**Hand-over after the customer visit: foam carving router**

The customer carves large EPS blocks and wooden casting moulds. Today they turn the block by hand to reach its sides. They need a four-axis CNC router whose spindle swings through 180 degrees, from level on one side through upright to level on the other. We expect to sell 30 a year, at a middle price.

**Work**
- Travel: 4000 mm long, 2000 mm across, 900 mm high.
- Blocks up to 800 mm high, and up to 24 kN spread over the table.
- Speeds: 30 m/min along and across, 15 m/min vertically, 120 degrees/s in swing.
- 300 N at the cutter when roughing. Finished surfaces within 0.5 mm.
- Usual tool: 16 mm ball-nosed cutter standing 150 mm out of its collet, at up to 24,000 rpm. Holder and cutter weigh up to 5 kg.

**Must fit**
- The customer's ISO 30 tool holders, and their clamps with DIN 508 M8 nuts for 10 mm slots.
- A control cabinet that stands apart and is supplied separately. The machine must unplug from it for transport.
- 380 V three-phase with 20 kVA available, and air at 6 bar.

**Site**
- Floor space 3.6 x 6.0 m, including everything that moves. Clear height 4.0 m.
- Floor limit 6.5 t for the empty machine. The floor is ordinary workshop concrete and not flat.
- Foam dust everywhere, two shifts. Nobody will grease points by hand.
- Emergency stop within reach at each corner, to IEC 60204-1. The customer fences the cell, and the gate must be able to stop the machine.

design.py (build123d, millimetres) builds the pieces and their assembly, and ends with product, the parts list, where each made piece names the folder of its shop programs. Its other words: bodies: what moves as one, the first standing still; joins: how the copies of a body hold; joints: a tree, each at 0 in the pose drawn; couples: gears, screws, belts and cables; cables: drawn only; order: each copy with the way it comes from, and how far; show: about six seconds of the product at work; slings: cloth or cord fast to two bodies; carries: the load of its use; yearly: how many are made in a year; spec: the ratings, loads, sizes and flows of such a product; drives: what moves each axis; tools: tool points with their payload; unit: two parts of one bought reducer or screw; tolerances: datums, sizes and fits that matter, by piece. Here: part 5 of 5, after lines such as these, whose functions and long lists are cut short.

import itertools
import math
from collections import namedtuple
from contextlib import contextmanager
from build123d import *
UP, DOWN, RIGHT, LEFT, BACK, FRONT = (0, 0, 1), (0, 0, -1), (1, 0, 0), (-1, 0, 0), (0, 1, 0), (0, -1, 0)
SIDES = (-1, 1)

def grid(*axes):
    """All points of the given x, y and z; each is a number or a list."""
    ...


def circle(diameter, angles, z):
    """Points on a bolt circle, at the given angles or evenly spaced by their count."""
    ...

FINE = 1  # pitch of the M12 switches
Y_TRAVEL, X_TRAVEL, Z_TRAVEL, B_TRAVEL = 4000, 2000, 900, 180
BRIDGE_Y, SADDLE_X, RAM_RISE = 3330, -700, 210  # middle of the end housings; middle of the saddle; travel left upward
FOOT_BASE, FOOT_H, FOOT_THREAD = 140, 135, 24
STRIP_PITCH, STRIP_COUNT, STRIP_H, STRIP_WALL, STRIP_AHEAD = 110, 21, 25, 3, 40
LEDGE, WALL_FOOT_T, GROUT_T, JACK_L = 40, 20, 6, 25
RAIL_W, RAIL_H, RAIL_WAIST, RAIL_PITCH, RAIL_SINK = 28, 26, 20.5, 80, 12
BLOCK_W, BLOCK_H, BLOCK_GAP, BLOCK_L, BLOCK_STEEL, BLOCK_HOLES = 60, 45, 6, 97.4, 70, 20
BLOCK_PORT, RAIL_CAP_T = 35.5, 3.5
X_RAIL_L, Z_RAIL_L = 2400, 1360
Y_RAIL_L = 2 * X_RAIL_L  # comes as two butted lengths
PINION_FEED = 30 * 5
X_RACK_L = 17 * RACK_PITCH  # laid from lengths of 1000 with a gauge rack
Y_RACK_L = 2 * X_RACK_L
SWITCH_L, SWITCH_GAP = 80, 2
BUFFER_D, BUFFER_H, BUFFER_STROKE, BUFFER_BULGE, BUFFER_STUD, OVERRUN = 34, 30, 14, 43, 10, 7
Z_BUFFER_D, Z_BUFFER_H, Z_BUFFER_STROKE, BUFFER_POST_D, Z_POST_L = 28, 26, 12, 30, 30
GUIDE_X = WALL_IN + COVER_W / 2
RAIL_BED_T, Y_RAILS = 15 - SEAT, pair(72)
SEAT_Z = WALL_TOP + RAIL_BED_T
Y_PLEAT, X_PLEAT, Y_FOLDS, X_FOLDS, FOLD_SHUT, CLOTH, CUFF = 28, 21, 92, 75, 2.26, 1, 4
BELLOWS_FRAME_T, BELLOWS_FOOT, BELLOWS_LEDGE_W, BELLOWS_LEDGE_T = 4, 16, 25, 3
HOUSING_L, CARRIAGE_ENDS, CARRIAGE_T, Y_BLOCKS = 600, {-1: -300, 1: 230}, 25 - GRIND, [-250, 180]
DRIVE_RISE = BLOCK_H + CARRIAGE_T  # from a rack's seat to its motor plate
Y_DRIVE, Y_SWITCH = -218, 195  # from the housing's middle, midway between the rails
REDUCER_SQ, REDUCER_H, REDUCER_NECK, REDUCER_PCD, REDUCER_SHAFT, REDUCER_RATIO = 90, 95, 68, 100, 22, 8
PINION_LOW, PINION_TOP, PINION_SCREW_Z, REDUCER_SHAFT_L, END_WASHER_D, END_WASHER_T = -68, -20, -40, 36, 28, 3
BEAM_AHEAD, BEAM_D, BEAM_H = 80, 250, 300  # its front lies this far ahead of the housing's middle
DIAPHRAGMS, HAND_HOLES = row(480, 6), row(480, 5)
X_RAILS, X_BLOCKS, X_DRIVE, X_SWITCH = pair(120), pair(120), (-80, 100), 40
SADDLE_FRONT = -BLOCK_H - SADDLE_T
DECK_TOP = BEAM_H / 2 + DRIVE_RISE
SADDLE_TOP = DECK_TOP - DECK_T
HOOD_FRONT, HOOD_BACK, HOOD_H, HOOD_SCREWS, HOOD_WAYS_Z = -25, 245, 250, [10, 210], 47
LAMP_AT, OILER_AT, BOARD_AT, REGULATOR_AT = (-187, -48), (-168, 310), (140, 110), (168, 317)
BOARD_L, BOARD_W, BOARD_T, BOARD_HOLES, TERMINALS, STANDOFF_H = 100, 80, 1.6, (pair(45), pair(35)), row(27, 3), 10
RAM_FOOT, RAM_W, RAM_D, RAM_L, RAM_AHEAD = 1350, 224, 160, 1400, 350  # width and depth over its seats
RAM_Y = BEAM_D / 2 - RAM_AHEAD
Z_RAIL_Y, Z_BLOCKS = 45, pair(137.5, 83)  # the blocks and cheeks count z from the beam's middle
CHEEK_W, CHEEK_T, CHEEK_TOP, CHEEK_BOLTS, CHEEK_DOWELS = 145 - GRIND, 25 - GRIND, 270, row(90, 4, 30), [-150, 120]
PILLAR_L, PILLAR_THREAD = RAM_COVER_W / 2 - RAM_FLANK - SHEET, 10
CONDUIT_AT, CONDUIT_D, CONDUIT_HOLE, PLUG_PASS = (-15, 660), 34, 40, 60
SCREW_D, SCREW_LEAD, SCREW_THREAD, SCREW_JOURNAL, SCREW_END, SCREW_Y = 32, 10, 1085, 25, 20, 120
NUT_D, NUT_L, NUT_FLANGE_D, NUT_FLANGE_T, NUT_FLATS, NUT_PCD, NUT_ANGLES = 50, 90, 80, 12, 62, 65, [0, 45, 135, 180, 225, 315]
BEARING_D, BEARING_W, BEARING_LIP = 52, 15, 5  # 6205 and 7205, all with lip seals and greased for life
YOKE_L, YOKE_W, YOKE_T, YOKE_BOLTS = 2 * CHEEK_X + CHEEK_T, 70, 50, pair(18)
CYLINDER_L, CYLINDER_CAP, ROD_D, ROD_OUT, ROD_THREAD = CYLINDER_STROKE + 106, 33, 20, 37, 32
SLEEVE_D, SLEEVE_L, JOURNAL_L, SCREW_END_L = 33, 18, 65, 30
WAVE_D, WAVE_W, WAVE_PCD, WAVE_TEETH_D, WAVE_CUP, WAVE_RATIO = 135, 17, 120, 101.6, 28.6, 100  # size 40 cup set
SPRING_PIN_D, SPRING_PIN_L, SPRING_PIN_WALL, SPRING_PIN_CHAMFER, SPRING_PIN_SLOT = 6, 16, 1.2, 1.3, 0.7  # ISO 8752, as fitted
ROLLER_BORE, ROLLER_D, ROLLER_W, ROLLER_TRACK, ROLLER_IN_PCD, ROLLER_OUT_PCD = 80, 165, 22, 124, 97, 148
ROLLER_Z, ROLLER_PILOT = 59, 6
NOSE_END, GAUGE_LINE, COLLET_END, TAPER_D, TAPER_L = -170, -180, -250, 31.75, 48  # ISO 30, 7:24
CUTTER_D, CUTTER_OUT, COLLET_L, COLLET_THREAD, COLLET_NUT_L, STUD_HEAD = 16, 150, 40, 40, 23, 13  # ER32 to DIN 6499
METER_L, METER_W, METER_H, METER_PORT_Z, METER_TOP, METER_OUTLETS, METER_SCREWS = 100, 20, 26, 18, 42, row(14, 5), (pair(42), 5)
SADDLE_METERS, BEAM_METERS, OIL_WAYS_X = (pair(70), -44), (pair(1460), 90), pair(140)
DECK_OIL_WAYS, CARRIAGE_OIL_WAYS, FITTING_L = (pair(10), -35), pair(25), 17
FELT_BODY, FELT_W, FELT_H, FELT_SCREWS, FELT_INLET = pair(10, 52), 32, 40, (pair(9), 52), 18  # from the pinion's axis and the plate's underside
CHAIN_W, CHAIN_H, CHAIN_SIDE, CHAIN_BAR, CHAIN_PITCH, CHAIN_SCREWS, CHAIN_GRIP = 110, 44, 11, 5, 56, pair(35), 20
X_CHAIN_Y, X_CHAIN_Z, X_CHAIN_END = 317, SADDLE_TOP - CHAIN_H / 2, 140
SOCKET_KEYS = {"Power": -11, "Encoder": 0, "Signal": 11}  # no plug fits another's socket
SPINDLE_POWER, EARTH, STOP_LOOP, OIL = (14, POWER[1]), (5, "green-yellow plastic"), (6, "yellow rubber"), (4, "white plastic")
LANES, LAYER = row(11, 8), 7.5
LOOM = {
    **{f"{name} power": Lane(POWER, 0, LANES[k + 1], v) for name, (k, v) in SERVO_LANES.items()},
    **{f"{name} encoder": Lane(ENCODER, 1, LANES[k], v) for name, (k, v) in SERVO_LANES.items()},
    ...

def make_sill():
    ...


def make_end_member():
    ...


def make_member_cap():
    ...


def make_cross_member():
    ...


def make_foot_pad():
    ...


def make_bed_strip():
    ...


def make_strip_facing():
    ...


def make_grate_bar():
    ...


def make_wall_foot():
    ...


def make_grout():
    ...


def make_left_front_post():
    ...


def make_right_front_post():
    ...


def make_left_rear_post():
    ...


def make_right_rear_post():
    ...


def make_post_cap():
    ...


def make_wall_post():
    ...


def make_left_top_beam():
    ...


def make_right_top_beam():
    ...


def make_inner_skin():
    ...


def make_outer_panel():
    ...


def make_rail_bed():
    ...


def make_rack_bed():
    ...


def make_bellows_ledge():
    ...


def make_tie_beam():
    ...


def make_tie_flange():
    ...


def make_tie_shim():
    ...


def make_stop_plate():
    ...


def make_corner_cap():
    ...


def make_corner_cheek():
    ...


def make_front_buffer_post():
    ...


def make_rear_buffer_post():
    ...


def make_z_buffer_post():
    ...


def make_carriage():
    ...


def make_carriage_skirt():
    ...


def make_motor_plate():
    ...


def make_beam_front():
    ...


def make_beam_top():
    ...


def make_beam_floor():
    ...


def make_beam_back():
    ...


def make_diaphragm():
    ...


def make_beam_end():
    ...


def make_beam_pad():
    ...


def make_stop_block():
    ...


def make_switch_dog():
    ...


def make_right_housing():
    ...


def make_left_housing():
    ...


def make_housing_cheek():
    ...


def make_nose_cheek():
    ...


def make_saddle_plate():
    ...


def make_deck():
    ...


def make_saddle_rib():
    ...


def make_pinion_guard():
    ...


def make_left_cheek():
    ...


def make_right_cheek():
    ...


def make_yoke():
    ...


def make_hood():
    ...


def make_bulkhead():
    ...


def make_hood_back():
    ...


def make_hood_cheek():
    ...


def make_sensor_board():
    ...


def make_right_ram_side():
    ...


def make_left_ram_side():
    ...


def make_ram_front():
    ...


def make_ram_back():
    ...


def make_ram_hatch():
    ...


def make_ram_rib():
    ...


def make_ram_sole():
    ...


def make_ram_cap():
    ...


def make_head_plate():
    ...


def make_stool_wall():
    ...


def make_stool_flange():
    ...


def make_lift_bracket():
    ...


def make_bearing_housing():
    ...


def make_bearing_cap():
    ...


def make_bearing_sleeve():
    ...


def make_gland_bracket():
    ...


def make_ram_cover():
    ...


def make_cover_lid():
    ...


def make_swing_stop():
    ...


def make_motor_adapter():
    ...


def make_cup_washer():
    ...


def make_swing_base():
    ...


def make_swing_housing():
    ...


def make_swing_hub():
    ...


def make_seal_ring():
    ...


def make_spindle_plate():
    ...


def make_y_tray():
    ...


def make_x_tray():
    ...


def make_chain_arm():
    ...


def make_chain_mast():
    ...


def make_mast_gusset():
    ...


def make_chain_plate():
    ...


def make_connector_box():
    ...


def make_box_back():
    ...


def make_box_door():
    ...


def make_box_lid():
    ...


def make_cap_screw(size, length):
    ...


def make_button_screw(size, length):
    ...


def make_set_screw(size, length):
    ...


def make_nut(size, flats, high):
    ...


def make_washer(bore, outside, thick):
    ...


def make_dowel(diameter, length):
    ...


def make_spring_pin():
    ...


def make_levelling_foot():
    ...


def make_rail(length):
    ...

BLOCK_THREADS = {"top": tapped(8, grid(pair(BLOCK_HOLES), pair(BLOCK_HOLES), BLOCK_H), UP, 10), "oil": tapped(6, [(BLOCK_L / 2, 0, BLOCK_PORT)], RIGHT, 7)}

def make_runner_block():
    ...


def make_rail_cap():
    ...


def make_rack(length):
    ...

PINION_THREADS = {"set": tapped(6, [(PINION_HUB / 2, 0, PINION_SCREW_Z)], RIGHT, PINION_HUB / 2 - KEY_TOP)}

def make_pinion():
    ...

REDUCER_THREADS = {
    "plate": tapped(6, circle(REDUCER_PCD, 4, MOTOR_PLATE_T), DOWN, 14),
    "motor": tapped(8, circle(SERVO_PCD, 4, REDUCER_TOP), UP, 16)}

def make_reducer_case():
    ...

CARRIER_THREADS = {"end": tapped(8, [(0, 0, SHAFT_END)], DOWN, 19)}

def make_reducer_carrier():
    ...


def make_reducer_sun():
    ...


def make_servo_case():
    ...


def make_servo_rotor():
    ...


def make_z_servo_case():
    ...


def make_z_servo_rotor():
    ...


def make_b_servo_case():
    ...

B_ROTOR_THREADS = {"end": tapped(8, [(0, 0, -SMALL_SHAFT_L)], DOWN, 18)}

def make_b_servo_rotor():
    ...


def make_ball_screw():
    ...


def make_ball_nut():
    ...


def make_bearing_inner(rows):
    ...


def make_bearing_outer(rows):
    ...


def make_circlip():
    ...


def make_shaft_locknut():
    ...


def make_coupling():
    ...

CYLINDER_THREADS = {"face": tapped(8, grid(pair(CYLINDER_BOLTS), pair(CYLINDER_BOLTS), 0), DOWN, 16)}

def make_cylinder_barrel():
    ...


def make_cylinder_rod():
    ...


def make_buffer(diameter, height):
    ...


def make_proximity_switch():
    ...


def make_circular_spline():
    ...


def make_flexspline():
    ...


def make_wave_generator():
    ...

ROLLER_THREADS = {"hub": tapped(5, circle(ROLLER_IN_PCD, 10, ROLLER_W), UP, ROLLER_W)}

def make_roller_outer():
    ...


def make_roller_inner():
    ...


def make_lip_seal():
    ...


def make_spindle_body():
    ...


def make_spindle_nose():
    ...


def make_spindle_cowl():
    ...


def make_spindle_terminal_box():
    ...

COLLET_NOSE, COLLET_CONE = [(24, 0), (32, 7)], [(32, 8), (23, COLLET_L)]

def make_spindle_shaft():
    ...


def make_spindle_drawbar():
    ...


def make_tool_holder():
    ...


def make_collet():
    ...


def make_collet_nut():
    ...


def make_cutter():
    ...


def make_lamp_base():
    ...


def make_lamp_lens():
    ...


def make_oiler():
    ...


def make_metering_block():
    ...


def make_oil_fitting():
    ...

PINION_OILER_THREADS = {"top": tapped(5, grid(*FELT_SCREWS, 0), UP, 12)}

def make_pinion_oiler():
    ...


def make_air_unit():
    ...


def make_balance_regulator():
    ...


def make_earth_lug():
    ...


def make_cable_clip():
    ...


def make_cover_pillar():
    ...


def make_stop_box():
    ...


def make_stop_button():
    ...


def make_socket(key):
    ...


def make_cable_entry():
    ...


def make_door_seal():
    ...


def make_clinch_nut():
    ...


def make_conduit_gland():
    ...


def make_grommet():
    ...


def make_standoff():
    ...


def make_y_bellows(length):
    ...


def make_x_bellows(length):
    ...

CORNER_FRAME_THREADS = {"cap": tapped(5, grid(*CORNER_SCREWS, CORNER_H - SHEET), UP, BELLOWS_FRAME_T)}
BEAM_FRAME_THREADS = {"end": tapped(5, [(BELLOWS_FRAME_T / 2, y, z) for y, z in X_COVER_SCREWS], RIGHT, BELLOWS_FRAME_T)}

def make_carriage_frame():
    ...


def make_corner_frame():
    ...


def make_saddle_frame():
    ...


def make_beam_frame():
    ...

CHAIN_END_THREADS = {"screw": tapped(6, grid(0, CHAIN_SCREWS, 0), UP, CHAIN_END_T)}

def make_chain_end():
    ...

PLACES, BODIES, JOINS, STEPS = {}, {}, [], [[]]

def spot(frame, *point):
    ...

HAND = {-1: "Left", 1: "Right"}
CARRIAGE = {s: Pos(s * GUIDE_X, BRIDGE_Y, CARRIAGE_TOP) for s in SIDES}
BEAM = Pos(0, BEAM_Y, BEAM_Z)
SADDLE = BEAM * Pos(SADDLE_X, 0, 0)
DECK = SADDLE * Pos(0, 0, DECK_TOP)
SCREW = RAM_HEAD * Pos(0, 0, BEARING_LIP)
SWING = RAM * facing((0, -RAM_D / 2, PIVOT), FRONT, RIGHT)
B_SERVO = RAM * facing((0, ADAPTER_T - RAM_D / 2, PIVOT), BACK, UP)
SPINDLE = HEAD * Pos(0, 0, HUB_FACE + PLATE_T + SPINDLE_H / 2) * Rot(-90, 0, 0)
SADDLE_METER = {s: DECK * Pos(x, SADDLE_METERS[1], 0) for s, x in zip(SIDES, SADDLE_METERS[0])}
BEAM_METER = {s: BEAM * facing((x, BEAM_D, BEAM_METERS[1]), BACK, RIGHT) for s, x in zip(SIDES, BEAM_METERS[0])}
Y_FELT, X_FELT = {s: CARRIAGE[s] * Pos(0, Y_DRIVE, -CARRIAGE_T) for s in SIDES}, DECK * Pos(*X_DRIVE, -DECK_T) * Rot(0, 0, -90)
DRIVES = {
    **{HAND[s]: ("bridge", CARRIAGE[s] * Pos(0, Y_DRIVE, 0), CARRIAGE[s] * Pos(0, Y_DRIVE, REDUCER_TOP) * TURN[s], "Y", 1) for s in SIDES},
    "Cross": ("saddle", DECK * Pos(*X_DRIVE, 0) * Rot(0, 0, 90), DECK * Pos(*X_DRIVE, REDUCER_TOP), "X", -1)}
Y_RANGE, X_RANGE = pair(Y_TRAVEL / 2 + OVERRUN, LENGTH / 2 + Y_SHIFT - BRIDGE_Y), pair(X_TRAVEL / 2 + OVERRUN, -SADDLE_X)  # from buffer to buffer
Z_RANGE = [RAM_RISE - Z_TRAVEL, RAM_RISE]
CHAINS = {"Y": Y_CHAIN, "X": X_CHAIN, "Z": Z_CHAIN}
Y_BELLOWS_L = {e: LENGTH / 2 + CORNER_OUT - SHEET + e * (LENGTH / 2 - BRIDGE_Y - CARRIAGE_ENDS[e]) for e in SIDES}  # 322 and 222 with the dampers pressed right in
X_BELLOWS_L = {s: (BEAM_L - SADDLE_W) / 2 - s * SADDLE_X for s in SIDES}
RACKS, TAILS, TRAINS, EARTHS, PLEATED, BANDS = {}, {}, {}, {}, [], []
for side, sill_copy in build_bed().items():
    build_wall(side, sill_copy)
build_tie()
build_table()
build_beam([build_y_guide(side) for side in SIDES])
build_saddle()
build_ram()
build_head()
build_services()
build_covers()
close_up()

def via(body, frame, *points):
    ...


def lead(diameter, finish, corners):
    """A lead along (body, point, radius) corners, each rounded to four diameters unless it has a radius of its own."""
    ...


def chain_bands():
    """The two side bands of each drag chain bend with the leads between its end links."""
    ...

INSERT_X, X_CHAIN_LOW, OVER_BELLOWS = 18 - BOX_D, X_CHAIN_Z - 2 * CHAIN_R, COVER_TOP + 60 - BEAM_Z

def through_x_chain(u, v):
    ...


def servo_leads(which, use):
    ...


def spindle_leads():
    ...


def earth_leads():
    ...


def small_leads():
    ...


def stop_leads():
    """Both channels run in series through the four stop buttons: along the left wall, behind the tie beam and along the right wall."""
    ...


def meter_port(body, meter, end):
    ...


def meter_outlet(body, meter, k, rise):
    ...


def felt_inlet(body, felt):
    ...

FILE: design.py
def oil_main():
    """From the oiler through the saddle's two metering blocks, the X chain, the left block and the hollow beam to the right one."""
    inside, lane = HOOD_FRONT + 27, LANES[4]
    pump = via("saddle", DECK, *grid([OILER_AT[0] + 38, -20], OILER_AT[1] - 30, 120), (0, 40, 57), *grid([0, OIL_WAYS_X[0]], inside, METER_PORT_Z))
    to_chain = via("saddle", DECK, (OIL_WAYS_X[1], inside, METER_PORT_Z), (70, inside, 45), (70, HOOD_BACK - 60, 50), (LAYER, X_CHAIN_Y + lane, 50))
    housing = via("bridge", BEAM, (BEAM_METERS[0][0] - METER_L / 2 - 20, X_CHAIN_Y - LAYER, OVER_BELLOWS - lane))
    hand_hole = lambda s: via("bridge", BEAM, (s * (GUIDE_X - 10), BEAM_D + 5, BEAM_METERS[1]), *grid(s * HAND_HOLES[-1], [BEAM_D + 5, BEAM_D / 2], 40))
    return [
        pump + meter_port("saddle", SADDLE_METER[-1], -1),
        meter_port("saddle", SADDLE_METER[-1], 1)[1:] + meter_port("saddle", SADDLE_METER[1], -1)[1:],
        meter_port("saddle", SADDLE_METER[1], 1)[::-1] + to_chain + through_x_chain(lane, LAYER)[::-1] + housing + meter_port("bridge", BEAM_METER[-1], -1),
        meter_port("bridge", BEAM_METER[-1], 1)[::-1] + hand_hole(-1) + hand_hole(1)[::-1] + meter_port("bridge", BEAM_METER[1], -1)]


FITTING_REACH = BLOCK_L / 2 + FITTING_L


def carriage_oil(s):
    """Five lines down through the carriage, to its four blocks and its pinion."""
    level, ways = BLOCK_PORT - DRIVE_RISE, []
    ends = [via("bridge", CARRIAGE[s], *grid(x, [y - e * (FITTING_REACH + 40), y - e * FITTING_REACH], level)) for x in Y_RAILS for e, y in zip(SIDES, Y_BLOCKS)] + [felt_inlet("bridge", Y_FELT[s])]
    for k, ((u, v, _), end) in enumerate(zip(circle(8, len(ends), 0), ends)):
        x = s * CARRIAGE_OIL_WAYS[1] + u
        down = via("bridge", CARRIAGE[s], *grid(x, Y_SWITCH + v, [30, level]), (x, end[0][1].Y - BRIDGE_Y, level))
        ways.append(meter_outlet("bridge", BEAM_METER[s], k, 18) + down + end)
    return ways


def saddle_oil(s):
    """From one side's metering block to its two X and two Z blocks; the fifth line goes to the pinion on the left, to the ball nut on the right."""
    outlet = lambda k, rise: meter_outlet("saddle", SADDLE_METER[s], k if s > 0 else -1 - k, rise)
    top, way_x, way_y, ways = DECK_TOP + METER_TOP, s * DECK_OIL_WAYS[0][1], DECK_OIL_WAYS[1], []
    for k, z in enumerate(X_RAILS):
        x = way_x + s * (5 * k - 2.5)
        ways.append(outlet(1 - k, 23 - 5 * k) + via("saddle", SADDLE, *grid(x, -BLOCK_PORT, [top + 23 - 5 * k, z]), (s * (X_BLOCKS[1] - FITTING_REACH), -BLOCK_PORT, z)))
    for k, (e, z) in enumerate(zip(SIDES, Z_BLOCKS)):
        x, y, tip = s * (RAM_W / 2 + BLOCK_PORT), SADDLE_FRONT - 30 + 6 * k, z - e * FITTING_REACH
        under_yoke = via("saddle", SADDLE, *grid(x, SADDLE_FRONT + 8 + 6 * k, [top + 18, DECK_TOP + 26 - 6 * k]), (x, y, DECK_TOP + 26 - 6 * k))
        ways.append(outlet(3 + k, 18) + under_yoke + via("saddle", SADDLE, (x, y, tip - e * 25), *grid(x, RAM_Y + Z_RAIL_Y, [tip - e * 25, tip])))
    if s < 0:
        return ways + [outlet(2, 28) + via("saddle", SADDLE, *grid(way_x, way_y + 3, [top + 28, SADDLE_TOP - FELT_INLET])) + felt_inlet("saddle", X_FELT)]
    nut = CHEEK_TOP + YOKE_T + NUT_FLANGE_T / 2
    return ways + [outlet(2, nut - top) + via("saddle", SADDLE, *grid(0, [SADDLE_METERS[1], RAM_Y + SCREW_Y + NUT_FLATS / 2], nut))]


def oil_lines():
    return [lead(*OIL, way) for way in oil_main() + [way for s in SIDES for way in carriage_oil(s) + saddle_oil(s)]]


def placed(piece, shape):
    return [Part(shape.wrapped.Moved(place.wrapped)) for place in PLACES[piece]]


if __name__ == "__main__":
    assembly = Compound(children=[
        *placed("Sill", make_sill()),  # Sill
        *placed("Cross member", make_cross_member()),  # Cross member
        *placed("End member", make_end_member()),  # End member
        *placed("Member cap", make_member_cap()),  # Member cap
        *placed("Foot pad", make_foot_pad()),  # Foot pad
        *placed("Levelling foot", make_levelling_foot()),  # Levelling foot
        *placed("Foot nut", make_nut(FOOT_THREAD, 36, 21.5)),  # Foot nut
        *placed("Wall foot", make_wall_foot()),  # Wall foot
        *placed("Wall post", make_wall_post()),  # Wall post
        *placed("Left top beam", make_left_top_beam()),  # Left top beam
        *placed("Left front post", make_left_front_post()),  # Left front post
        *placed("Post cap", make_post_cap()),  # Post cap
        *placed("Left rear post", make_left_rear_post()),  # Left rear post
        *placed("Rail bed", make_rail_bed()),  # Rail bed
        *placed("Bellows ledge", make_bellows_ledge()),  # Bellows ledge
        *placed("Jack screw", make_set_screw(12, JACK_L)),  # Jack screw
        *placed("Grout", make_grout()),  # Grout
        *placed("Inner skin", make_inner_skin()),  # Inner skin
        *placed("Outer panel", make_outer_panel()),  # Outer panel
        *placed("Right top beam", make_right_top_beam()),  # Right top beam
        *placed("Right front post", make_right_front_post()),  # Right front post
        *placed("Right rear post", make_right_rear_post()),  # Right rear post
        *placed("Tie beam", make_tie_beam()),  # Tie beam
        *placed("Tie flange", make_tie_flange()),  # Tie flange
        *placed("Tie shim", make_tie_shim()),  # Tie shim
        *placed("Bed strip", make_bed_strip()),  # Bed strip
        *placed("Strip facing", make_strip_facing()),  # Strip facing
        *placed("Grate bar", make_grate_bar()),  # Grate bar
        *placed("Y rail", make_rail(Y_RAIL_L)),  # Y rail
        *placed("Y rack", make_rack(Y_RACK_L)),  # Y rack
        *placed("Switch dog", make_switch_dog()),  # Switch dog
        *placed("Runner block", make_runner_block()),  # Runner block
        *placed("Oil fitting", make_oil_fitting()),  # Oil fitting
        *placed("Carriage", make_carriage()),  # Carriage
        *placed("Pinion oiler", make_pinion_oiler()),  # Pinion oiler
        *placed("Carriage skirt", make_carriage_skirt()),  # Carriage skirt
        *placed("Proximity switch", make_proximity_switch()),  # Proximity switch
        *placed("Switch nut", make_nut(12, 18, 6)),  # Switch nut
        *placed("Stop plate", make_stop_plate()),  # Stop plate
        *placed("Front buffer post", make_front_buffer_post()),  # Front buffer post
        *placed("Rear buffer post", make_rear_buffer_post()),  # Rear buffer post
        *placed("Buffer", make_buffer(BUFFER_D, BUFFER_H)),  # Buffer
        *placed("Beam front", make_beam_front()),  # Beam front
        *placed("Beam floor", make_beam_floor()),  # Beam floor
        *placed("Beam top", make_beam_top()),  # Beam top
        *placed("Diaphragm", make_diaphragm()),  # Diaphragm
        *placed("Beam back", make_beam_back()),  # Beam back
        *placed("Beam end", make_beam_end()),  # Beam end
        *placed("Beam pad", make_beam_pad()),  # Beam pad
        *placed("Rack bed", make_rack_bed()),  # Rack bed
        *placed("X rail", make_rail(X_RAIL_L)),  # X rail
        *placed("X rack", make_rack(X_RACK_L)),  # X rack
        *placed("Stop block", make_stop_block()),  # Stop block
        *placed("Saddle plate", make_saddle_plate()),  # Saddle plate
        *placed("Deck", make_deck()),  # Deck
        *placed("Saddle rib", make_saddle_rib()),  # Saddle rib
        *placed("Left cheek", make_left_cheek()),  # Left cheek
        *placed("Right cheek", make_right_cheek()),  # Right cheek
        *placed("Motor plate", make_motor_plate()),  # Motor plate
        *placed("Reducer case", make_reducer_case()),  # Reducer case
        *placed("Reducer carrier", make_reducer_carrier()),  # Reducer carrier
        *placed("Reducer sun", make_reducer_sun()),  # Reducer sun
        *placed("Servo case", make_servo_case()),  # Servo case
        *placed("Servo rotor", make_servo_rotor()),  # Servo rotor
        *placed("Pinion", make_pinion()),  # Pinion
        *placed("Shaft washer", make_washer(9, END_WASHER_D, END_WASHER_T)),  # Shaft washer
        *placed("Set screw", make_set_screw(6, 8)),  # Set screw
        *placed("Washer", make_washer(8.4, 16, 1.6)),  # Washer
        *placed("Pinion guard", make_pinion_guard()),  # Pinion guard
        *placed("Ram front", make_ram_front()),  # Ram front
        *placed("Left ram side", make_left_ram_side()),  # Left ram side
        *placed("Right ram side", make_right_ram_side()),  # Right ram side
        *placed("Ram rib", make_ram_rib()),  # Ram rib
        *placed("Ram sole", make_ram_sole()),  # Ram sole
        *placed("Ram back", make_ram_back()),  # Ram back
        *placed("Ram cap", make_ram_cap()),  # Ram cap
        *placed("Ram hatch", make_ram_hatch()),  # Ram hatch
        *placed("Head plate", make_head_plate()),  # Head plate
        *placed("Stool wall", make_stool_wall()),  # Stool wall
        *placed("Stool flange", make_stool_flange()),  # Stool flange
        *placed("Z rail", make_rail(Z_RAIL_L)),  # Z rail
        *placed("Rail cap", make_rail_cap()),  # Rail cap
        *placed("Bearing housing", make_bearing_housing()),  # Bearing housing
        *placed("Fixed bearing outer", make_bearing_outer(2)),  # Fixed bearing outer
        *placed("Fixed bearing inner", make_bearing_inner(2)),  # Fixed bearing inner
        *placed("Bearing cap", make_bearing_cap()),  # Bearing cap
        *placed("Ball screw", make_ball_screw()),  # Ball screw
        *placed("Ball nut", make_ball_nut()),  # Ball nut
        *placed("Yoke", make_yoke()),  # Yoke
        *placed("Z buffer post", make_z_buffer_post()),  # Z buffer post
        *placed("Z buffer", make_buffer(Z_BUFFER_D, Z_BUFFER_H)),  # Z buffer
        *placed("Floating bearing outer", make_bearing_outer(1)),  # Floating bearing outer
        *placed("Floating bearing inner", make_bearing_inner(1)),  # Floating bearing inner
        *placed("Circlip", make_circlip()),  # Circlip
        *placed("Bearing sleeve", make_bearing_sleeve()),  # Bearing sleeve
        *placed("Shaft locknut", make_shaft_locknut()),  # Shaft locknut
        *placed("Cylinder barrel", make_cylinder_barrel()),  # Cylinder barrel
        *placed("Cylinder rod", make_cylinder_rod()),  # Cylinder rod
        *placed("Lift bracket", make_lift_bracket()),  # Lift bracket
        *placed("Rod nut", make_nut(16, 24, 14.8)),  # Rod nut
        *placed("Coupling", make_coupling()),  # Coupling
        *placed("Z servo case", make_z_servo_case()),  # Z servo case
        *placed("Z servo rotor", make_z_servo_rotor()),  # Z servo rotor
        *placed("Swing base", make_swing_base()),  # Swing base
        *placed("B servo case", make_b_servo_case()),  # B servo case
        *placed("B servo rotor", make_b_servo_rotor()),  # B servo rotor
        *placed("Wave generator", make_wave_generator()),  # Wave generator
        *placed("Motor adapter", make_motor_adapter()),  # Motor adapter
        *placed("Circular spline", make_circular_spline()),  # Circular spline
        *placed("Swing housing", make_swing_housing()),  # Swing housing
        *placed("Roller bearing outer", make_roller_outer()),  # Roller bearing outer
        *placed("Roller bearing inner", make_roller_inner()),  # Roller bearing inner
        *placed("Swing hub", make_swing_hub()),  # Swing hub
        *placed("Seal ring", make_seal_ring()),  # Seal ring
        *placed("Lip seal", make_lip_seal()),  # Lip seal
        *placed("Flexspline", make_flexspline()),  # Flexspline
        *placed("Spring pin", make_spring_pin()),  # Spring pin
        *placed("Cup washer", make_cup_washer()),  # Cup washer
        *placed("Swing stop", make_swing_stop()),  # Swing stop
        *placed("Spindle plate", make_spindle_plate()),  # Spindle plate
        *placed("Spindle drawbar", make_spindle_drawbar()),  # Spindle drawbar
        *placed("Spindle shaft", make_spindle_shaft()),  # Spindle shaft
        *placed("Spindle body", make_spindle_body()),  # Spindle body
        *placed("Spindle nose", make_spindle_nose()),  # Spindle nose
        *placed("Spindle cowl", make_spindle_cowl()),  # Spindle cowl
        *placed("Spindle terminal box", make_spindle_terminal_box()),  # Spindle terminal box
        *placed("Tool holder", make_tool_holder()),  # Tool holder
        *placed("Collet", make_collet()),  # Collet
        *placed("Collet nut", make_collet_nut()),  # Collet nut
        *placed("Cutter", make_cutter()),  # Cutter
        *placed("Y tray", make_y_tray()),  # Y tray
        *placed("Chain arm", make_chain_arm()),  # Chain arm
        *placed("Chain end", make_chain_end()),  # Chain end
        *placed("X tray", make_x_tray()),  # X tray
        *placed("Chain mast", make_chain_mast()),  # Chain mast
        *placed("Mast gusset", make_mast_gusset()),  # Mast gusset
        *placed("Chain plate", make_chain_plate()),  # Chain plate
        *placed("Earth lug", make_earth_lug()),  # Earth lug
        *placed("Cable clip", make_cable_clip()),  # Cable clip
        *placed("Gland bracket", make_gland_bracket()),  # Gland bracket
        *placed("Conduit gland", make_conduit_gland()),  # Conduit gland
        *placed("Gland nut", make_nut(CONDUIT_HOLE, 46, 5)),  # Gland nut
        *placed("Bulkhead", make_bulkhead()),  # Bulkhead
        *placed("Grommet", make_grommet()),  # Grommet
        *placed("Balance regulator", make_balance_regulator()),  # Balance regulator
        *placed("Connector box", make_connector_box()),  # Connector box

        *placed("Box lid", make_box_lid()),  # Box lid
        *placed("Box back", make_box_back()),  # Box back
        *placed("Box door", make_box_door()),  # Box door
        *placed("Door seal", make_door_seal()),  # Door seal
        *placed("Clinch nut", make_clinch_nut()),  # Clinch nut
        *placed("Cable entry", make_cable_entry()),  # Cable entry
        *placed("Power socket", make_socket(SOCKET_KEYS["Power"])),  # Power socket
        *placed("Encoder socket", make_socket(SOCKET_KEYS["Encoder"])),  # Encoder socket
        *placed("Signal socket", make_socket(SOCKET_KEYS["Signal"])),  # Signal socket
        *placed("Socket nut", make_nut(4, 7, 5)),  # Socket nut
        *placed("Air unit", make_air_unit()),  # Air unit
        *placed("Stop box", make_stop_box()),  # Stop box
        *placed("Stop button", make_stop_button()),  # Stop button
        *placed("Oiler", make_oiler()),  # Oiler
        *placed("Metering block", make_metering_block()),  # Metering block
        *placed("Standoff", make_standoff()),  # Standoff
        *placed("Sensor board", make_sensor_board()),  # Sensor board
        *placed("Lamp base", make_lamp_base()),  # Lamp base
        *placed("Lamp lens", make_lamp_lens()),  # Lamp lens
        *placed("Left bellows", make_x_bellows(X_BELLOWS_L[-1])),  # Left bellows
        *placed("Right bellows", make_x_bellows(X_BELLOWS_L[1])),  # Right bellows
        *placed("Saddle frame", make_saddle_frame()),  # Saddle frame
        *placed("Beam frame", make_beam_frame()),  # Beam frame
        *placed("Left housing", make_left_housing()),  # Left housing
        *placed("Housing cheek", make_housing_cheek()),  # Housing cheek
        *placed("Nose cheek", make_nose_cheek()),  # Nose cheek
        *placed("Front bellows", make_y_bellows(Y_BELLOWS_L[-1])),  # Front bellows
        *placed("Carriage frame", make_carriage_frame()),  # Carriage frame
        *placed("Corner frame", make_corner_frame()),  # Corner frame
        *placed("Corner cap", make_corner_cap()),  # Corner cap
        *placed("Corner cheek", make_corner_cheek()),  # Corner cheek
        *placed("Rear bellows", make_y_bellows(Y_BELLOWS_L[1])),  # Rear bellows
        *placed("Right housing", make_right_housing()),  # Right housing
        *placed("Hood", make_hood()),  # Hood
        *placed("Hood back", make_hood_back()),  # Hood back
        *placed("Hood cheek", make_hood_cheek()),  # Hood cheek
        *placed("Cover pillar", make_cover_pillar()),  # Cover pillar
        *placed("Ram cover", make_ram_cover()),  # Ram cover
        *placed("Cover lid", make_cover_lid()),  # Cover lid
        *placed("Button screw M5x6", make_button_screw(5, 6)),  # Button screw M5x6
        *placed("Button screw M5x12", make_button_screw(5, 12)),  # Button screw M5x12
        *placed("Button screw M5x16", make_button_screw(5, 16)),  # Button screw M5x16
        *placed("Button screw M6x10", make_button_screw(6, 10)),  # Button screw M6x10
        *placed("Cap screw M3x6", make_cap_screw(3, 6)),  # Cap screw M3x6
        *placed("Cap screw M4x12", make_cap_screw(4, 12)),  # Cap screw M4x12
        *placed("Cap screw M5x12", make_cap_screw(5, 12)),  # Cap screw M5x12
        *placed("Cap screw M5x16", make_cap_screw(5, 16)),  # Cap screw M5x16
        *placed("Cap screw M5x20", make_cap_screw(5, 20)),  # Cap screw M5x20
        *placed("Cap screw M5x25", make_cap_screw(5, 25)),  # Cap screw M5x25
        *placed("Cap screw M5x35", make_cap_screw(5, 35)),  # Cap screw M5x35
        *placed("Cap screw M6x10", make_cap_screw(6, 10)),  # Cap screw M6x10
        *placed("Cap screw M6x12", make_cap_screw(6, 12)),  # Cap screw M6x12
        *placed("Cap screw M6x16", make_cap_screw(6, 16)),  # Cap screw M6x16
        *placed("Cap screw M6x20", make_cap_screw(6, 20)),  # Cap screw M6x20
        *placed("Cap screw M6x25", make_cap_screw(6, 25)),  # Cap screw M6x25
        *placed("Cap screw M6x30", make_cap_screw(6, 30)),  # Cap screw M6x30
        *placed("Cap screw M8x16", make_cap_screw(8, 16)),  # Cap screw M8x16
        *placed("Cap screw M8x20", make_cap_screw(8, 20)),  # Cap screw M8x20
        *placed("Cap screw M8x25", make_cap_screw(8, 25)),  # Cap screw M8x25
        *placed("Cap screw M8x30", make_cap_screw(8, 30)),  # Cap screw M8x30
        *placed("Cap screw M8x40", make_cap_screw(8, 40)),  # Cap screw M8x40
        *placed("Cap screw M8x45", make_cap_screw(8, 45)),  # Cap screw M8x45
        *placed("Cap screw M8x50", make_cap_screw(8, 50)),  # Cap screw M8x50
        *placed("Cap screw M10x25", make_cap_screw(10, 25)),  # Cap screw M10x25
        *placed("Cap screw M10x30", make_cap_screw(10, 30)),  # Cap screw M10x30
        *placed("Cap screw M10x35", make_cap_screw(10, 35)),  # Cap screw M10x35
        *placed("Cap screw M10x50", make_cap_screw(10, 50)),  # Cap screw M10x50
        *placed("Cap screw M10x70", make_cap_screw(10, 70)),  # Cap screw M10x70
        *placed("Cap screw M10x150", make_cap_screw(10, 150)),  # Cap screw M10x150
        *placed("Cap screw M12x40", make_cap_screw(12, 40)),  # Cap screw M12x40
        *placed("Cap screw M16x55", make_cap_screw(16, 55)),  # Cap screw M16x55
        *placed("Dowel 6x16", make_dowel(6, 16)),  # Dowel 6x16
        *placed("Dowel 6x28", make_dowel(6, 28)),  # Dowel 6x28
        *placed("Dowel 8x24", make_dowel(8, 24)),  # Dowel 8x24
        *placed("Dowel 8x30", make_dowel(8, 30)),  # Dowel 8x30
        *placed("Dowel 12x40", make_dowel(12, 40)),  # Dowel 12x40
    ])


def made(material, finish, *names):
    return {name: {"folder": name.lower().replace(" ", "_"), "material": material, "finish": finish} for name in names}


def female(*tables):
    return [{"male": False, "d": h.size, "pitch": h.pitch, "from": list(point), "to": list(Vector(point) - Vector(h.out) * h.depth)} for table in tables for h in table.values() for point in h.at]


def axial(male, diameter, pitch, z0, z1):
    return [{"male": male, "d": diameter, "pitch": pitch, "from": [0, 0, z0], "to": [0, 0, z1]}]


def bought(name, material, finish, grams, threads=None, **more):
    return {"bought": name, "material": material, "finish": finish, "grams": grams, **({"threads": threads} if threads else {}), **more}


STEEL, SHEET_STEEL, WHITE, BLUE = "mild steel S235", "steel DC01", "#dcdcd4 paint", "#1c3a8c paint"
SERVO = "AC servo motor 850 W, 200 V, 5.4 N m, flange 130, absolute encoder"
Z_MOTOR = "AC servo motor 850 W, 200 V, 5.4 N m, flange 130, absolute encoder, 24 V brake of 12.7 N m"
B_MOTOR = "AC servo motor 750 W, 200 V, 2.4 N m, flange 80, shaft seal, absolute encoder, 24 V brake"
REDUCER, RACK_SET = "planetary reducer size 90, 8 to 1, helical, 100 N m, with input clamp hub", "helical rack and pinion set, module 1.5, 30 teeth, hardened and ground"
WAVE, BALL_SCREW = "strain wave reducer, cup set 40 with a keyed 19 bore and dowel holes, 100 to 1, 265 N m", f"ball screw and nut 32 x 10, thread {SCREW_THREAD} long, 47.1 kN"
ROLLER, FIXED_PAIR = "bolted crossed roller bearing 80 x 165 x 22, static 50.9 kN", "angular contact ball bearings 7205-B-2RS, matched pair, sealed both sides, 25 x 52 x 30"
CYLINDER, ELECTROSPINDLE = "ISO air cylinder 50 x 1000, 990 N pull at 6 bar", "air-cooled spindle motor 9 kW, 380 V, 24000 rpm, ISO 30, with fan and sprung tool clamp"
LAMP, STOP_STATION = "signal tower lamp, LED, 24 V 2 W, amber", "emergency stop box with fixing lugs, 40 mm head, 2 NC"
CHAIN_LINKS = ", ".join(f"{axis} {math.ceil((math.pi * radius + sum(runs)) / CHAIN_PITCH)} links R{radius}" for axis, (radius, *runs) in CHAINS.items())
CHAIN = f"drag chain 32 x 88 inside, pitch 56, with dividers ({CHAIN_LINKS}), end link with threaded inserts"
Y_COVER, X_COVER = (f"pleated way cover with end frames, {folds} folds {pleat} deep, {folds * FOLD_SHUT + 2 * BELLOWS_FRAME_T:.0f} to {folds * (2 * pleat - 8)} long"
                    for folds, pleat in ((Y_FOLDS, Y_PLEAT), (X_FOLDS, X_PLEAT)))

product = {
    "name": "4-axis foam CNC carving router",
    "yearly": 30,
    "pieces": {
        **made(STEEL, WHITE, "Sill", "End member", "Member cap", "Cross member", "Foot pad", "Wall foot", "Left front post", "Right front post", "Left rear post", "Right rear post",
               "Post cap", "Wall post", "Left top beam", "Right top beam", "Rail bed", "Bellows ledge", "Tie beam", "Tie flange", "Stop plate", "Carriage",
               "Beam front", "Beam top", "Beam floor", "Beam back", "Diaphragm", "Beam end", "Beam pad", "Rack bed", "Saddle plate", "Deck", "Saddle rib", "Left cheek", "Right cheek",
               "Left ram side", "Right ram side", "Ram front", "Ram back", "Ram rib", "Ram sole", "Ram cap", "Head plate", "Stool wall", "Stool flange",
               "Chain arm", "Chain mast", "Mast gusset", "Chain plate", "Box back"),
        **made(STEEL, BLUE, "Yoke"),
        **made(STEEL, "black paint", "Carriage skirt"),
        **made(STEEL, "blackened steel", "Stop block", "Switch dog", "Lift bracket", "Swing base", "Front buffer post", "Rear buffer post", "Z buffer post"),
        **made("steel C45", "blackened steel", "Bearing housing", "Bearing cap", "Bearing sleeve", "Swing hub", "Swing stop", "Motor adapter", "Cup washer"),
        **made("aluminium 6061-T6", "anodised aluminium", "Motor plate", "Spindle plate", "Seal ring"),
        **made(SHEET_STEEL, "zinc steel", "Tie shim"),
        **made("steel C45", "zinc steel", "Swing housing"),
        **made(SHEET_STEEL, WHITE, "Inner skin", "Outer panel", "Y tray", "X tray", "Connector box", "Box lid", "Box door", "Pinion guard", "Ram hatch"),
        **made(SHEET_STEEL, BLUE, "Corner cap", "Corner cheek", "Left housing", "Right housing", "Housing cheek", "Nose cheek", "Hood", "Hood back", "Hood cheek", "Bulkhead", "Ram cover", "Cover lid", "Gland bracket"),
        **made("aluminium 6063-T6", "aluminium", "Bed strip"),
        **made("PVC", "#34322f plastic", "Strip facing"),
        **made(STEEL, "#34322f paint", "Grate bar"),
        **made("FR4", "green", "Sensor board"),
        **{name: {"bought": f"{'ISO4762' if name.startswith('Cap') else 'ISO7380'} {name.split()[-1]}"} for name in PLACES if " screw M" in name},
        **{name: {"bought": f"ISO2338 {name.split()[-1]}"} for name in PLACES if name.startswith("Dowel")},
        "Spring pin": bought(f"slotted spring pin ISO 8752 {SPRING_PIN_D} x {SPRING_PIN_L}, heavy duty, 26.04 kN", "spring steel", "oiled spring steel", 2),
        "Set screw": {"bought": "ISO4026 M6x8"},
        "Jack screw": {"bought": f"ISO4026 M12x{JACK_L}"},
        "Clinch nut": {"bought": "CLINCH M5"},
        "Grout": bought("pourable epoxy machine grout, 7 l", "epoxy resin", "dark grey plastic", 11000),
        "Rail cap": bought("closing cap for profile rail 30, counterbore 15", "acetal (POM)", "black plastic", 1),
        "Door seal": bought("self-adhesive foam sealing tape 10 x 3", "foam", "black rubber", 5),
        "Cable entry": bought(f"cable entry plate with {len(LOOM)} sealing, strain-relieving grommets, IP54", "PA6", "black plastic", 120),
        "Metering block": bought("single-line oil distributor, 5 piston valves of 0.06 ml, for 4 mm tube", "brass", "brass", 400),
        "Oil fitting": bought("straight oil tube fitting M6, 4 mm tube", "brass", "nickel", 8, axial(True, 6, 1, 0, -5)),
        "Pinion oiler": bought("felt gear lubricator, for 4 mm tube", "aluminium", "anodised aluminium", 70, female(PINION_OILER_THREADS)),
        "Washer": {"bought": "ISO7089 M8"},
        "Foot nut": {"bought": "ISO4032 M24"},
        "Rod nut": {"bought": "ISO4032 M16x1.5"},
        "Switch nut": {"bought": "ISO4035 M12x1"},
        "Shaft washer": bought("extra large washer ISO 7094 M8, 9 x 28 x 3", "steel", "zinc steel", 13),
        "Socket nut": {"bought": "ISO10511 M4"},
        "Earth lug": bought("crimp ring terminal M6, bare, 4-6 mm2", "copper", "tin", 2),
        "Cable clip": bought("nylon loop clip for a 6 lead, M5 hole", "PA6", "black plastic", 1),
        "Cover pillar": bought("steel hex pillar M6 x 20, stud 10, tapped 10 deep", "steel", "zinc steel", 14, axial(True, 6, 1, 0, -PILLAR_THREAD) + axial(False, 6, 1, PILLAR_L, PILLAR_L - PILLAR_THREAD)),
        "Gland nut": bought("hex lock nut M40x1.5, 46 across flats, 5 high", "brass", "nickel", 24, axial(False, CONDUIT_HOLE, 1.5, 0, 5)),
        "Conduit gland": bought("corrugated conduit gland M40 x 1.5", "PA6", "black plastic", 25, axial(True, CONDUIT_HOLE, 1.5, 0, -12)),
        "Grommet": bought("rubber grommet for a 14 hole in 2 sheet, bore 8", "rubber", "black rubber", 1),
        "Standoff": bought("brass board pillar M3 x 10, stud 6, tapped 6 deep", "brass", "brass", 2, axial(True, 3, 0.5, 0, -6) + axial(False, 3, 0.5, STANDOFF_H, STANDOFF_H - 6)),
        "Levelling foot": bought("machine levelling foot M24, cast base 140, 2000 kg", "steel", "zinc steel", 3200, axial(True, FOOT_THREAD, 3, 48, FOOT_H)),
        **{f"{axis} rail": bought(f"profile rail 30, {length} long", "bearing steel", "ground steel", round(4.47 * length)) for axis, length in zip("YXZ", (Y_RAIL_L, X_RAIL_L, Z_RAIL_L))},
        "Runner block": bought("profile rail ball carriage 30, standard, 38.7 kN", "bearing steel", "ground steel", 880, female(BLOCK_THREADS)),
        "Y rack": bought(RACK_SET, "hardened steel", "blackened steel", 2 * Y_RACK_L),
        "X rack": bought(RACK_SET, "hardened steel", "blackened steel", 2 * X_RACK_L),
        "Pinion": bought(RACK_SET, "hardened steel", "ground steel", 360, female(PINION_THREADS)),
        "Reducer case": bought(REDUCER, "steel", "grey steel", 2700, female(REDUCER_THREADS)),
        "Reducer carrier": bought(REDUCER, "alloy steel", "bright steel", 1300, female(CARRIER_THREADS)),
        "Reducer sun": bought(REDUCER, "alloy steel", "bright steel", 330),
        "Servo case": bought(SERVO, "aluminium", "black paint", 3900),
        "Servo rotor": bought(SERVO, "steel", "bright steel", 1600),
        "Z servo case": bought(Z_MOTOR, "aluminium", "black paint", 5300),
        "Z servo rotor": bought(Z_MOTOR, "steel", "bright steel", 2200),
        "B servo case": bought(B_MOTOR, "aluminium", "black paint", 2000),
        "B servo rotor": bought(B_MOTOR, "steel", "bright steel", 850, female(B_ROTOR_THREADS)),
        "Ball screw": bought(BALL_SCREW, "bearing steel", "bright steel", 6670, axial(True, SCREW_D, SCREW_LEAD, -SCREW_THREAD, 0) + axial(True, SCREW_JOURNAL, 1.5, JOURNAL_L - 20, JOURNAL_L)),
        "Ball nut": bought(BALL_SCREW, "bearing steel", "grey steel", 935, axial(False, SCREW_D, SCREW_LEAD, NUT_FLANGE_T - NUT_L, NUT_FLANGE_T)),
        "Fixed bearing outer": bought(FIXED_PAIR, "bearing steel", "ground steel", 150),
        "Fixed bearing inner": bought(FIXED_PAIR, "bearing steel", "ground steel", 110),
        "Floating bearing outer": {"bought": "BEARING 6205"},
        "Floating bearing inner": {"bought": "BEARING 6205"},
        "Circlip": bought("shaft circlip DIN 471 25 x 1.2, groove 23.9 x 1.3", "spring steel", "blackened steel", 2, flexible=True),
        "Shaft locknut": bought("precision shaft locknut M25 x 1.5", "steel", "blackened steel", 55, axial(False, SCREW_JOURNAL, 1.5, 0, 12)),
        "Coupling": bought("disc coupling with clamp hubs, 55 x 66, bores 19 and 20, 40 N m", "aluminium", "anodised aluminium", 380),
        "Cylinder barrel": bought(CYLINDER, "aluminium", "anodised aluminium", 4100, female(CYLINDER_THREADS)),
        "Cylinder rod": bought(CYLINDER, "chromed steel C45", "chrome", 2850, axial(True, 16, 1.5, 0, -ROD_THREAD)),
        "Buffer": bought(f"profile damper buffer {BUFFER_D} x {BUFFER_H}, stud M8, stroke {BUFFER_STROKE}, 87 J", "TPE", "black rubber", 30, axial(True, 8, 1.25, 0, -BUFFER_STUD)),
        "Z buffer": bought(f"profile damper buffer {Z_BUFFER_D} x {Z_BUFFER_H}, stud M8, stroke {Z_BUFFER_STROKE}, 46 J", "TPE", "black rubber", 20, axial(True, 8, 1.25, 0, -BUFFER_STUD)),
        "Proximity switch": bought("inductive proximity sensor M12 x 1, shielded, 80 long, 24 V, PNP, 4 mm", "brass", "nickel", 35, axial(True, 12, FINE, 0, SWITCH_L - 3)),
        "Circular spline": bought(WAVE, "cast iron", "grey steel", 850),
        "Flexspline": bought(WAVE, "alloy steel", "bright steel", 340),
        "Wave generator": bought(WAVE, "bearing steel", "bright steel", 510),
        "Roller bearing outer": bought(ROLLER, "bearing steel", "ground steel", 1479),
        "Roller bearing inner": bought(ROLLER, "bearing steel", "ground steel", 1121, female(ROLLER_THREADS)),
        "Lip seal": bought("rotary shaft seal 110 x 130 x 8, type A, nbr", "rubber NBR", "black rubber", 45),
        "Spindle body": bought(ELECTROSPINDLE, "aluminium", "anodised aluminium", 19000),
        "Spindle nose": bought(ELECTROSPINDLE, "steel", "blackened steel", 1500),
        "Spindle cowl": bought(ELECTROSPINDLE, "aluminium", "black paint", 2400),
        "Spindle terminal box": bought(ELECTROSPINDLE, "aluminium", "black paint", 1100),
        "Spindle shaft": bought(ELECTROSPINDLE, "alloy steel", "blackened steel", 6000),
        "Spindle drawbar": bought(ELECTROSPINDLE, "alloy steel", "bright steel", 260),
        "Tool holder": bought("collet chuck ISO 30, ER32, with pull stud", "alloy steel", "blackened steel", 720, axial(True, COLLET_THREAD, 1.5, COLLET_END + COLLET_CONE[0][1], COLLET_END + COLLET_NUT_L + 5)),
        "Collet": bought("collet ER32, clamp range 15 to 16", "spring steel", "ground steel", 120),
        "Collet nut": bought("collet nut ER32, M40 x 1.5", "alloy steel", "blackened steel", 150, axial(False, COLLET_THREAD, 1.5, COLLET_NOSE[1][1], COLLET_NUT_L)),
        "Cutter": bought("ball nose foam cutter 16 x 190, two flutes", "high-speed steel", "bright steel", 220),
        "Lamp base": bought(LAMP, "ABS", "dark grey plastic", 150, axial(True, 8, 1.25, 0, -12)),
        "Lamp lens": bought(LAMP, "PC", "#f0a020 plastic", 60),
        "Oiler": bought("electric central oiler 0.5 l, 24 V 12 W", "PA6", "#d8c890 plastic", 1300),
        "Air unit": bought("air filter regulator G1/4 with shut-off valve, gauge and pressure switch", "aluminium", "grey paint", 600),
        "Balance regulator": bought("precision air regulator G1/4, high relief, 700 l/min each way, with twin outlet fitting", "aluminium", "grey paint", 450),
        "Stop box": bought(STOP_STATION, "PC", "yellow plastic", 130),
        "Stop button": bought(STOP_STATION, "PA6", "red plastic", 50),
        **{f"{name} socket": bought(f"heavy-duty multipole socket, size 16B bulkhead housing, modular insert, coding {k}, 500 V 40 A", "aluminium", "grey paint", 260) for k, name in enumerate(SOCKET_KEYS, 1)},
        **{f"{name} bellows": bought(Y_COVER, "fabric", "#15161a fabric", 4600) for name in ("Front", "Rear")},
        "Carriage frame": bought(Y_COVER, "steel", "black paint", 580),
        "Corner frame": bought(Y_COVER, "steel", "black paint", 840, female(CORNER_FRAME_THREADS)),
        **{f"{name} bellows": bought(X_COVER, "fabric", "#15161a fabric", 3200) for name in HAND.values()},
        "Saddle frame": bought(X_COVER, "steel", "black paint", 780),
        "Beam frame": bought(X_COVER, "steel", "black paint", 1050, female(BEAM_FRAME_THREADS)),
        "Chain end": bought(CHAIN, "PA6", "black plastic", 100, female(CHAIN_END_THREADS)),
    },
    # Before it is coated, each pair is bolted up and aligned on the bench, and its dowel holes are reamed through the first piece into the second; it stays a pair from then on.
    "tolerances": {"together": [["Saddle plate", "Left cheek"], ["Deck", "Saddle plate"], ["Spindle plate", "Swing hub"]]},
    "bodies": BODIES,
    "joins": JOINS,  # cap screws are class 12.9; all screws on the bridge and on what it carries get thread locker
    "joints": [
        {"name": "Y", "type": "slide", "on": "frame", "moves": "bridge", "at": [0, BRIDGE_Y, SEAT_Z + RAIL_H], "axis": BACK, "range": Y_RANGE},
        # The controller holds x within 1000 and x + reach * sin(tilt) within 1235 either way, with the measured reach from pivot to tip: with 400, X has 2000 upright and 1835 with the spindle level.
        {"name": "X", "type": "slide", "on": "bridge", "moves": "saddle", "at": spot(SADDLE, 0, -RAIL_H, 0), "axis": RIGHT, "range": X_RANGE},
        # At the bottom of Z this cutter, upright, stays 10 over the table; for a longer one the controller raises the limit by its measured length.
        {"name": "Z", "type": "slide", "on": "saddle", "moves": "ram", "at": spot(SADDLE, 0, RAM_Y + Z_RAIL_Y, 0), "axis": UP, "range": Z_RANGE},
        {"name": "B", "type": "hinge", "on": "ram", "moves": "head", "at": spot(SWING, 0, 0, ROLLER_Z + ROLLER_W / 2), "axis": FRONT, "range": [0, B_TRAVEL]},
        {"name": "spindle", "type": "hinge", "on": "head", "moves": "spindle", "at": SPINDLE.position, "axis": LEFT},
        {"name": "screw", "type": "hinge", "on": "ram", "moves": "screw", "at": spot(SCREW, 0, 0, BEARING_W), "axis": UP},
        {"name": "B rotor", "type": "hinge", "on": "ram", "moves": "B rotor", "at": B_SERVO.position, "axis": FRONT},
        *[{"name": f"{name} {part}", "type": "hinge", "on": body, "moves": f"{name} {part}", "at": at.position, "axis": UP}
          for name, (body, plate, servo, _, _) in DRIVES.items() for part, at in (("pinion", plate), ("rotor", servo))]],
    "couples": [
        {"follows": "screw", "drive": "Z", "ratio": 360 / SCREW_LEAD, "between": ["Ball screw-1", "Ball nut-1"], "unit": True},
        {"follows": "B rotor", "drive": "B", "ratio": -WAVE_RATIO, "between": ["Wave generator-1", "Flexspline-1"], "unit": True},
        *[{"follows": f"{name} pinion", "drive": axis, "ratio": sense * 360 / PINION_FEED, "between": [TRAINS[name]["pinion"], RACKS[name]], "unit": True} for name, (*_, axis, sense) in DRIVES.items()],
        *[{"follows": f"{name} rotor", "drive": f"{name} pinion", "ratio": REDUCER_RATIO, "between": [train["sun"], train["carrier"]], "unit": True} for name, train in TRAINS.items()]],
    # 5.4 N m (13.8 peak) through 8 to 1 on a pinion of 47.75 gives 1.8 kN a drive, less 3% in the reducer; the bridge has two, and the right one follows the left.
    # At rated force, cutting and with the rotors' inertia, Y and X speed up at 2.5 m/s2; Z lifts its 2200 N at 0.6 m/s2 even without air.
    # X and Z are set to lose their torque as soon as they pass their travel, ahead of the dampers, and the Z brake to drop at the same moment; the controller caps this cutter's speed below the frequency that its tap test finds.
    "drives": [
        {"joint": "Y", "by": [TRAINS["Left"]["case"], TRAINS["Left"]["rotor"]], "rated": 3500, "peak": 8900, "speed": 500},
        {"joint": "X", "by": [TRAINS["Cross"]["case"], TRAINS["Cross"]["rotor"]], "rated": 1750, "peak": 4450, "speed": 500},
        {"joint": "Z", "by": ["Z servo case-1", "Z servo rotor-1"], "rated": 3000, "peak": 7800, "speed": 250, "brake": True},
        {"joint": "B", "by": ["B servo case-1", "B servo rotor-1"], "rated": 180, "peak": 530, "speed": 120, "brake": True},
        {"joint": "spindle", "by": ["Spindle body-1", "Spindle shaft-1"], "rated": 6.4, "peak": 7.6, "speed": 144000}],
    "tools": [{"on": "Cutter-1", "at": spot(SPINDLE, 0, 0, COLLET_END - CUTTER_OUT), "payload_kg": 5}],
    "slings": PLEATED,  # the cloth of each bellows, bonded to its two steel end frames
    # The cabinet stands apart (380 V three-phase, 20 kVA) and feeds three sockets on the left wall, each with a coding of its own.
    #   Each drive and the inverter has its own breaker and trips on overload. Every power lead earths its motor, and five green-yellow 6 mm2 wires earth box, frame, bridge, saddle and ram.
    #   Power socket: 200 V from five servo drives, 6.9 A and 17 A peak each (B: 4.4 A, 17 A peak), in orange 4 x 1.5 mm2 leads to left Y, right Y, X, Z and B;
    #     the Z and B leads have a pair for the 24 V brakes (0.4 A each) from the drives' brake relays; 380 V, 20 A from the 11 kW inverter in 4 x 4 mm2 to the spindle.
    #   Encoder socket: 5 V, 0.3 A from each drive, in green leads to the five absolute encoders.
    #   Signal socket: 24 V, 5 A from the cabinet's supply. One grey lead goes to the sensor board (1 A fuse), which serves the X, Z and B switches, the lamp and the oiler;
    #     one goes to the spindle's fan, release valve, thermistor and clamp sensors; three black leads go to the Y switches and the air switch. Each switch has a controller input.
    #   Yellow leads take both channels of the four stop buttons to the safety relay, in series with the buttons on cabinet and handwheel and with its terminals for a site's gate or light curtain.
    #     The stop is category 1 (IEC 60204-1): the drives brake under power (X and Y in 0.2 s and 50 mm), and the inverter brakes the spindle into its resistor in 2 s.
    #     Delayed contacts then drop both brakes and take the torque off, the drives' after 0.5 s and the inverter's after 3 s. Without mains, each drive shorts its motor as a dynamic brake.
    #   Air, 6 bar from the filter regulator, in blue tubes: to the spindle, and to the balance regulator, which feeds both rod sides and vents their 350 l/min as the ram sinks.
    #   Oil, in white tubes: each stroke of the oiler gives 0.06 ml to each of the 20 points.
    "cables": servo_leads(0, "power") + servo_leads(1, "encoder") + spindle_leads() + earth_leads() + small_leads() + stop_leads() + oil_lines() + chain_bands(),
    "order": STEPS[0],
    "show": [
        {"move": {"B": 90, "X": 400, "Y": -1100}, "seconds": 2.2},
        {"move": {"Z": -350, "B": 140, "spindle": 1440}, "seconds": 1.4},
        {"move": {"X": 700, "Z": -170, "B": 90, "Y": -1250, "spindle": 2880}, "seconds": 0.9},
        {"move": {"X": 900, "Z": -350, "B": 40, "Y": -1400, "spindle": 4320}, "seconds": 0.9},
        {"move": {"Z": 0, "B": 90, "Y": -700, "spindle": 5760}, "seconds": 1.4}],
    "carries": [{"on": [f"Strip facing-{k + 1}" for k in range(STRIP_COUNT)], "newtons": 24000}],
    "spec": {"grams": 5800000, "volts": 380, "watts": 14000,  # the mass is an estimate, without the cabinet
             "loads": [{"on": "Cutter-1", "newtons": 300, "way": BACK, "at": spot(SPINDLE, 0, 0, COLLET_END - CUTTER_OUT / 2)}]},
}
